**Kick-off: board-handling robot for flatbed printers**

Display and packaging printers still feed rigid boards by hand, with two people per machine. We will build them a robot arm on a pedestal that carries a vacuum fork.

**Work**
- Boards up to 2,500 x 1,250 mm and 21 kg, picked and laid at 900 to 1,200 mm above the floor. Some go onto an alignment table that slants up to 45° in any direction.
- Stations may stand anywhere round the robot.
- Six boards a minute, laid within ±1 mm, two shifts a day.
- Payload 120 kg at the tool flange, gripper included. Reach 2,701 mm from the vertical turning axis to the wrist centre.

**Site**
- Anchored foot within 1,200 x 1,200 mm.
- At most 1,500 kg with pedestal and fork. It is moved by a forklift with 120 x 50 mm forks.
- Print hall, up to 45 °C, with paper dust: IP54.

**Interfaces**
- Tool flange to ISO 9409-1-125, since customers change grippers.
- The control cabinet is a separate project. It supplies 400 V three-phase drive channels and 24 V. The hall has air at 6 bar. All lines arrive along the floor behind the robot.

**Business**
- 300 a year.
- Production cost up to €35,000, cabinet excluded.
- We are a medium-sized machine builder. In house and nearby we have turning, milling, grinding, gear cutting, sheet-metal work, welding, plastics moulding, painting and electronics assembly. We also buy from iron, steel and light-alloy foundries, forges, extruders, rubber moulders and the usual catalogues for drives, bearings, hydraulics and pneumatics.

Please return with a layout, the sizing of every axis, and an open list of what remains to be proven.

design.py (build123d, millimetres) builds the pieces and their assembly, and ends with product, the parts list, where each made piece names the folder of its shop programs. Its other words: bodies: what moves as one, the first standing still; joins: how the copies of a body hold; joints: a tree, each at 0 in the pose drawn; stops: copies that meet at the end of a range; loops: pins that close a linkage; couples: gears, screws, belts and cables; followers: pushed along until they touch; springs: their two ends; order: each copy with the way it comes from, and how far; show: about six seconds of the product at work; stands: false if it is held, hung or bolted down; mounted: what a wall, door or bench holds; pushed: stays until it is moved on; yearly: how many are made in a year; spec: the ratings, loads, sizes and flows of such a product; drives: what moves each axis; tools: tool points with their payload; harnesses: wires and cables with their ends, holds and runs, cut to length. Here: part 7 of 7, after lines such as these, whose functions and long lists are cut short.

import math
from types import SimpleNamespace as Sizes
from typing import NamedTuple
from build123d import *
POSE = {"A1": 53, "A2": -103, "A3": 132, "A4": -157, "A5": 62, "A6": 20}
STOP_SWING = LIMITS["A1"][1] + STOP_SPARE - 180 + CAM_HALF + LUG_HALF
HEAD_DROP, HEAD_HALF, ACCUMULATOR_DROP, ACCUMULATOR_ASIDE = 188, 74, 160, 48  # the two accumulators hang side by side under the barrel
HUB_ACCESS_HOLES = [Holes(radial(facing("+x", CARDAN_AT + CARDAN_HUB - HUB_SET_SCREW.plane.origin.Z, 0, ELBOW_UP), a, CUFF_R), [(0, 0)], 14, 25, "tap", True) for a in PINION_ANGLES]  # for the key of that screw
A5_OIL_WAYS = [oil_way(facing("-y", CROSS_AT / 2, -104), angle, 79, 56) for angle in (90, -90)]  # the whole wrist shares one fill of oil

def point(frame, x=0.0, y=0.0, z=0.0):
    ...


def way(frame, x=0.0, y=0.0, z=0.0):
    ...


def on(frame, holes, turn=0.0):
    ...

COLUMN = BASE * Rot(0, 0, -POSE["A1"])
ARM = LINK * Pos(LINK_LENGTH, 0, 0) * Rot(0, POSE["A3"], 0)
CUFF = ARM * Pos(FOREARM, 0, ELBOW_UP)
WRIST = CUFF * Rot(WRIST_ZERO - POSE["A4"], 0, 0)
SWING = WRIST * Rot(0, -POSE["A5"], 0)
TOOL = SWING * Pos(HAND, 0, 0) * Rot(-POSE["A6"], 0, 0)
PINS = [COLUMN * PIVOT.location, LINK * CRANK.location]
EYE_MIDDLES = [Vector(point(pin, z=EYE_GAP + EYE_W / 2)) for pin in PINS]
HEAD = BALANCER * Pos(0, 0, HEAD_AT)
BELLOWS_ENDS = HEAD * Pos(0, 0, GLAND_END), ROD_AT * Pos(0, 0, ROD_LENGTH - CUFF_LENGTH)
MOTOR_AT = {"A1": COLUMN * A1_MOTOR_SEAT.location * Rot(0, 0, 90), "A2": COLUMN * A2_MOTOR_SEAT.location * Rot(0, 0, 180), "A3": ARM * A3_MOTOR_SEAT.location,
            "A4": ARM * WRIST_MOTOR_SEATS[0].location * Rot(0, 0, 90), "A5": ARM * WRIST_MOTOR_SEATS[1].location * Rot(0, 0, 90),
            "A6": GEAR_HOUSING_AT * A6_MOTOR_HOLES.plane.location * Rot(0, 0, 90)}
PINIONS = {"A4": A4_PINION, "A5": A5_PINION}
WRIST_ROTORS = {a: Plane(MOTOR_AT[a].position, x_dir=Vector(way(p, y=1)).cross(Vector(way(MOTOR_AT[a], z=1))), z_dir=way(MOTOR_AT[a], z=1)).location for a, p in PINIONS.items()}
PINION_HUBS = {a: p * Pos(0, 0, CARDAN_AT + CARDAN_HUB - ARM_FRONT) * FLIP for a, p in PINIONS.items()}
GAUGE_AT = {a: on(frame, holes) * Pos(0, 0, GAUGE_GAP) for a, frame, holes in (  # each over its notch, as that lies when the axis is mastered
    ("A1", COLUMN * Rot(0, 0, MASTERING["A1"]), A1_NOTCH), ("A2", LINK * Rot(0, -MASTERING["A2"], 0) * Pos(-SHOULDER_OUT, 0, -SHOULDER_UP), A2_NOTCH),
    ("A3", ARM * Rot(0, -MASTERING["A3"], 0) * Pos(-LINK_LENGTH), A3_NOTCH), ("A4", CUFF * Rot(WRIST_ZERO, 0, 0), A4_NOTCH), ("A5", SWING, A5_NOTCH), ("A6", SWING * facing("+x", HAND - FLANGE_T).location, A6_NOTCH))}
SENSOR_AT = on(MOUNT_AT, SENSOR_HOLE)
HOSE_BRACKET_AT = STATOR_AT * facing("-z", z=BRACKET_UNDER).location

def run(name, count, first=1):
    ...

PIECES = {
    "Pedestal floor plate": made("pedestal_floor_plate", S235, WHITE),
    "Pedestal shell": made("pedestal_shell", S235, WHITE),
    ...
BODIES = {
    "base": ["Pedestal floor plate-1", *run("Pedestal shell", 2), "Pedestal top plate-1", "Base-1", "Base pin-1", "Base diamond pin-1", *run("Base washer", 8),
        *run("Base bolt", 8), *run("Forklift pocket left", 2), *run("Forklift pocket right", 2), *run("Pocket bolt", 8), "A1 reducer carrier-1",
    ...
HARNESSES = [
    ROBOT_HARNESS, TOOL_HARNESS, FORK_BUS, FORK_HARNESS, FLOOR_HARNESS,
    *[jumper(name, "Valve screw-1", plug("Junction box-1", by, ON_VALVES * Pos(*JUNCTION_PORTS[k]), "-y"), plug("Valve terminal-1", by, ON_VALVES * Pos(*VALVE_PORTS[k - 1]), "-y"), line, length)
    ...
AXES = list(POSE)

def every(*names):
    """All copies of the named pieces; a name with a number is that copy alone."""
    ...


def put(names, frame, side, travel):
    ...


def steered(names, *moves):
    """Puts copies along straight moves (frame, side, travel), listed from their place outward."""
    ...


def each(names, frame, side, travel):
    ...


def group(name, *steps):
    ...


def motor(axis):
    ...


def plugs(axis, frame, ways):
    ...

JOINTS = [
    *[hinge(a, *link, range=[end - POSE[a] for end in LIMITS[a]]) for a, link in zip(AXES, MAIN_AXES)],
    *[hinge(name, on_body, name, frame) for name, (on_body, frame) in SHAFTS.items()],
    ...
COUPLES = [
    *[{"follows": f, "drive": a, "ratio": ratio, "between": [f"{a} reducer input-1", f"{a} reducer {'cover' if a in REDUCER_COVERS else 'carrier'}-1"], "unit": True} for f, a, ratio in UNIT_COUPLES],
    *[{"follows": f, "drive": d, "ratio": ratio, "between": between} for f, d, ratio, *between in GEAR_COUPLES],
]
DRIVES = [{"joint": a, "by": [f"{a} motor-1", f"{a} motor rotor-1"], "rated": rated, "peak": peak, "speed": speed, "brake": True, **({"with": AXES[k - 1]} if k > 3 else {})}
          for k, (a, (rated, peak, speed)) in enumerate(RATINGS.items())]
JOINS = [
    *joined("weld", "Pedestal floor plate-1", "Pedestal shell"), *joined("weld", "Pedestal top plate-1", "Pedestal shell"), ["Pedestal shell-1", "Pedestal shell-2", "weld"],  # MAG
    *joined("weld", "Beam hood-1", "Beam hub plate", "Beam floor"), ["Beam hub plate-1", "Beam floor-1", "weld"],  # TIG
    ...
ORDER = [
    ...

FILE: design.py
    put("@wrist with motor", CUFF, "+x", 260), put("Wrist screw", CUFF, "+x", 205), put("A5 buffer-1", WRIST, "+z", 30), put("A5 buffer-2", WRIST, "-z", 30),
    put("Swing housing", SWING, "+x", 220), *plugs("A5", SWING, A5_OIL_WAYS), *each("A5 carrier pin; A5 carrier O-ring; @A5 gear unit; A5 carrier screw, A5 case screw; A5 reducer cover; Wrist cap; Wrist cap screw", SWING, "+y", 110),
    *each("@Rear cartridge; @Front cartridge; Cartridge screw; @idler 2; Side gear-1; Side gear-2; Side gear washer; Side gear screw; Side cover; Side cover screw", SWING, "-y", 120),
    *each("A6 case O-ring; @A6 gear unit; A6 case screw; Hose bracket; Hose bracket screw; Gauge post-2; @flange; Tool flange screw", SWING, "+x", 70),
    put("Gauge post-1", CUFF, "+x", 20), put("Gauge post-3", SWING, "-x", 20), *[put(f"Wrist gauge cartridge-{k}", GAUGE_AT[a], "+z", 35) for k, a in enumerate(AXES[3:], 1)],
    # A shaft's joint is greased and closed on the bench. Its hub slides onto the pinion's key, and the hub's set screw is then tightened through the arm
    *[step for k, a in enumerate(PINIONS, 1) for step in (
        group(f"{a} drive", motor(a), *each(f"Connecting shaft-{k}; Joint boot-{k}, Boot collar-{k}", MOTOR_AT[a], "-z", 40), put(f"Sleeve set screw-{k}", WRIST_ROTORS[a], "+y", 10),
              put(f"Pinion hub-{k}", CUFF, "+x", 30), {"put": every(f"Boot hub band-{k}", f"Boot shaft band-{k}"), "in_place": "opened"}, put(f"Hub set screw-{k}", PINION_HUBS[a], "+y", 12)),
        steered(f"@{a} drive", (CUFF, "-x", 27), (MOTOR_AT[a], "+z", 850)), put(f"Hub access plug-{k}", on(ARM, HUB_ACCESS_HOLES[k - 1]), "+z", 20),
        put(", ".join(run("Wrist motor screw", 4, 4 * k - 3)), MOTOR_AT[a], "+z", 240))],
    # Fork
    group("beam", "Beam hood", put("Beam hub plate", TOOL, "-x", 40), put("Hub plate screw", TOOL, "+z", 30), put("Beam floor", TOOL, "-z", 40)),
    group("comb", "Tine bar", *each("Tine; Tine tip", TOOL, "+x", 40), *each("Tine screw, Hose grommet, Vacuum ejector; Ejector screw", TOOL, "-x", 120),
          put("Cup tee, Cup elbow", TOOL, "+y", 40), *each("Cup plunger; Suction cup", TOOL, "-z", 30)),
    group("feed-through", "Feed-through rotor, Feed-through stator", put("Beam dowel, Beam diamond pin", TOOL, "+x", 30)), put("@feed-through", TOOL, "+x", 40), put("Stator screw", TOOL, "+x", 40),
    put("Tool clamp", HOSE_BRACKET_AT, "+x", 20), put("Tool clamp nut", HOSE_BRACKET_AT, "-x", 14), put("@beam", TOOL, "+x", 40), *each("Beam washer; Beam screw", TOOL, "+x", 200),
    put("@comb", TOOL, "+x", 150), put("Tine bar upper screw, Ejector inlet", TOOL, "+z", 30), put("Tine bar lower screw", TOOL, "-z", 30),
    group("sensor", "Sensor mount", put("Sheet sensor", SENSOR_AT, "+z", 20), *each("Sensor plate; Sensor screw", TOOL, "-y", 20)), *each("@sensor; Sensor plate screw", TOOL, "+x", 30),
    # Covers, after the wiring
    *each("Lid seal; Lid washer; Converter lid; Converter lid screw", COLUMN, "+z", 25), *each("Shoulder cover; Shoulder cover screw", COLUMN, "+y", 260), *each("Elbow cover; Elbow cover screw", ARM, "+y", 280),
    put("Wear ring", ARM, "+y", 60),  # their halves are snapped together round the hose
    # Filling the oil, charging the counterbalance and mastering the axes follow, and have no steps here
]
WORK_CYCLE = [  # A1 to A6, seconds: level the fork, down to the stack, lift the board, swing to the printer, lay it down, and back
    (53, -90, 115, -180, 25, 0, 0.6), (53, -60, 115, -180, 55, 0, 0.7), (53, -90, 120, -180, 30, 0, 0.7), (-135, -90, 120, -180, 30, 0, 2), (-135, -65, 110, -180, 45, 0, 0.6), (*POSE.values(), 2)]
product = {
    "name": "Six-axis industrial robot arm with vacuum fork",
    "yearly": 300,
    "pieces": PIECES, "bodies": BODIES, "joins": JOINS, "joints": JOINTS, "couples": COUPLES, "drives": DRIVES, "order": ORDER,
    "loops": [{"between": ["rod", "link arm"], "at": list(EYE_MIDDLES[1]), "axis": way(PINS[1], z=1)}],
    "springs": [{"copy": "Rod bellows-1", "from": ["cylinder", point(BELLOWS_ENDS[0])], "to": ["rod", point(BELLOWS_ENDS[1])]}],  # the bellows only stretches; the force is the accumulators' gas
    "followers": [{"joint": "A1 trailing stop", "between": ["A1 stop lug-1", "A1 buffer-1", "A1 buffer-2"], "pushed": True}],
    "stops": [{"joint": "A1 trailing stop", "at": s * STOP_SWING, "between": ["A1 stop ring-1", "Base-1"]} for s in (-1, 1)],
    "harnesses": HARNESSES,
    "tools": [{"on": "Tool flange-1", "at": point(TOOL), "payload_kg": 120}],  # at the bare flange: the fork's 55 kg are part of it, not on top
    "stands": False, "mounted": ["Pedestal floor plate-1"],
    "show": [{"move": {a: angle - POSE[a] for a, angle in zip(AXES, angles)}, "seconds": seconds} for *angles, seconds in WORK_CYCLE],
    "spec": {"grams": 1069000 + 225000 + 55000, "volts": 400, "mates": [["Tool flange-1", "PCD 125"]],
             "flows": [{"of": "oil", "bar": 310, "in": point(HEAD, 26, 0, -8), "out": point(HEAD, -ACCUMULATOR_DROP, s * ACCUMULATOR_ASIDE, 16), "bore": 6} for s in (1, -1)]},
}
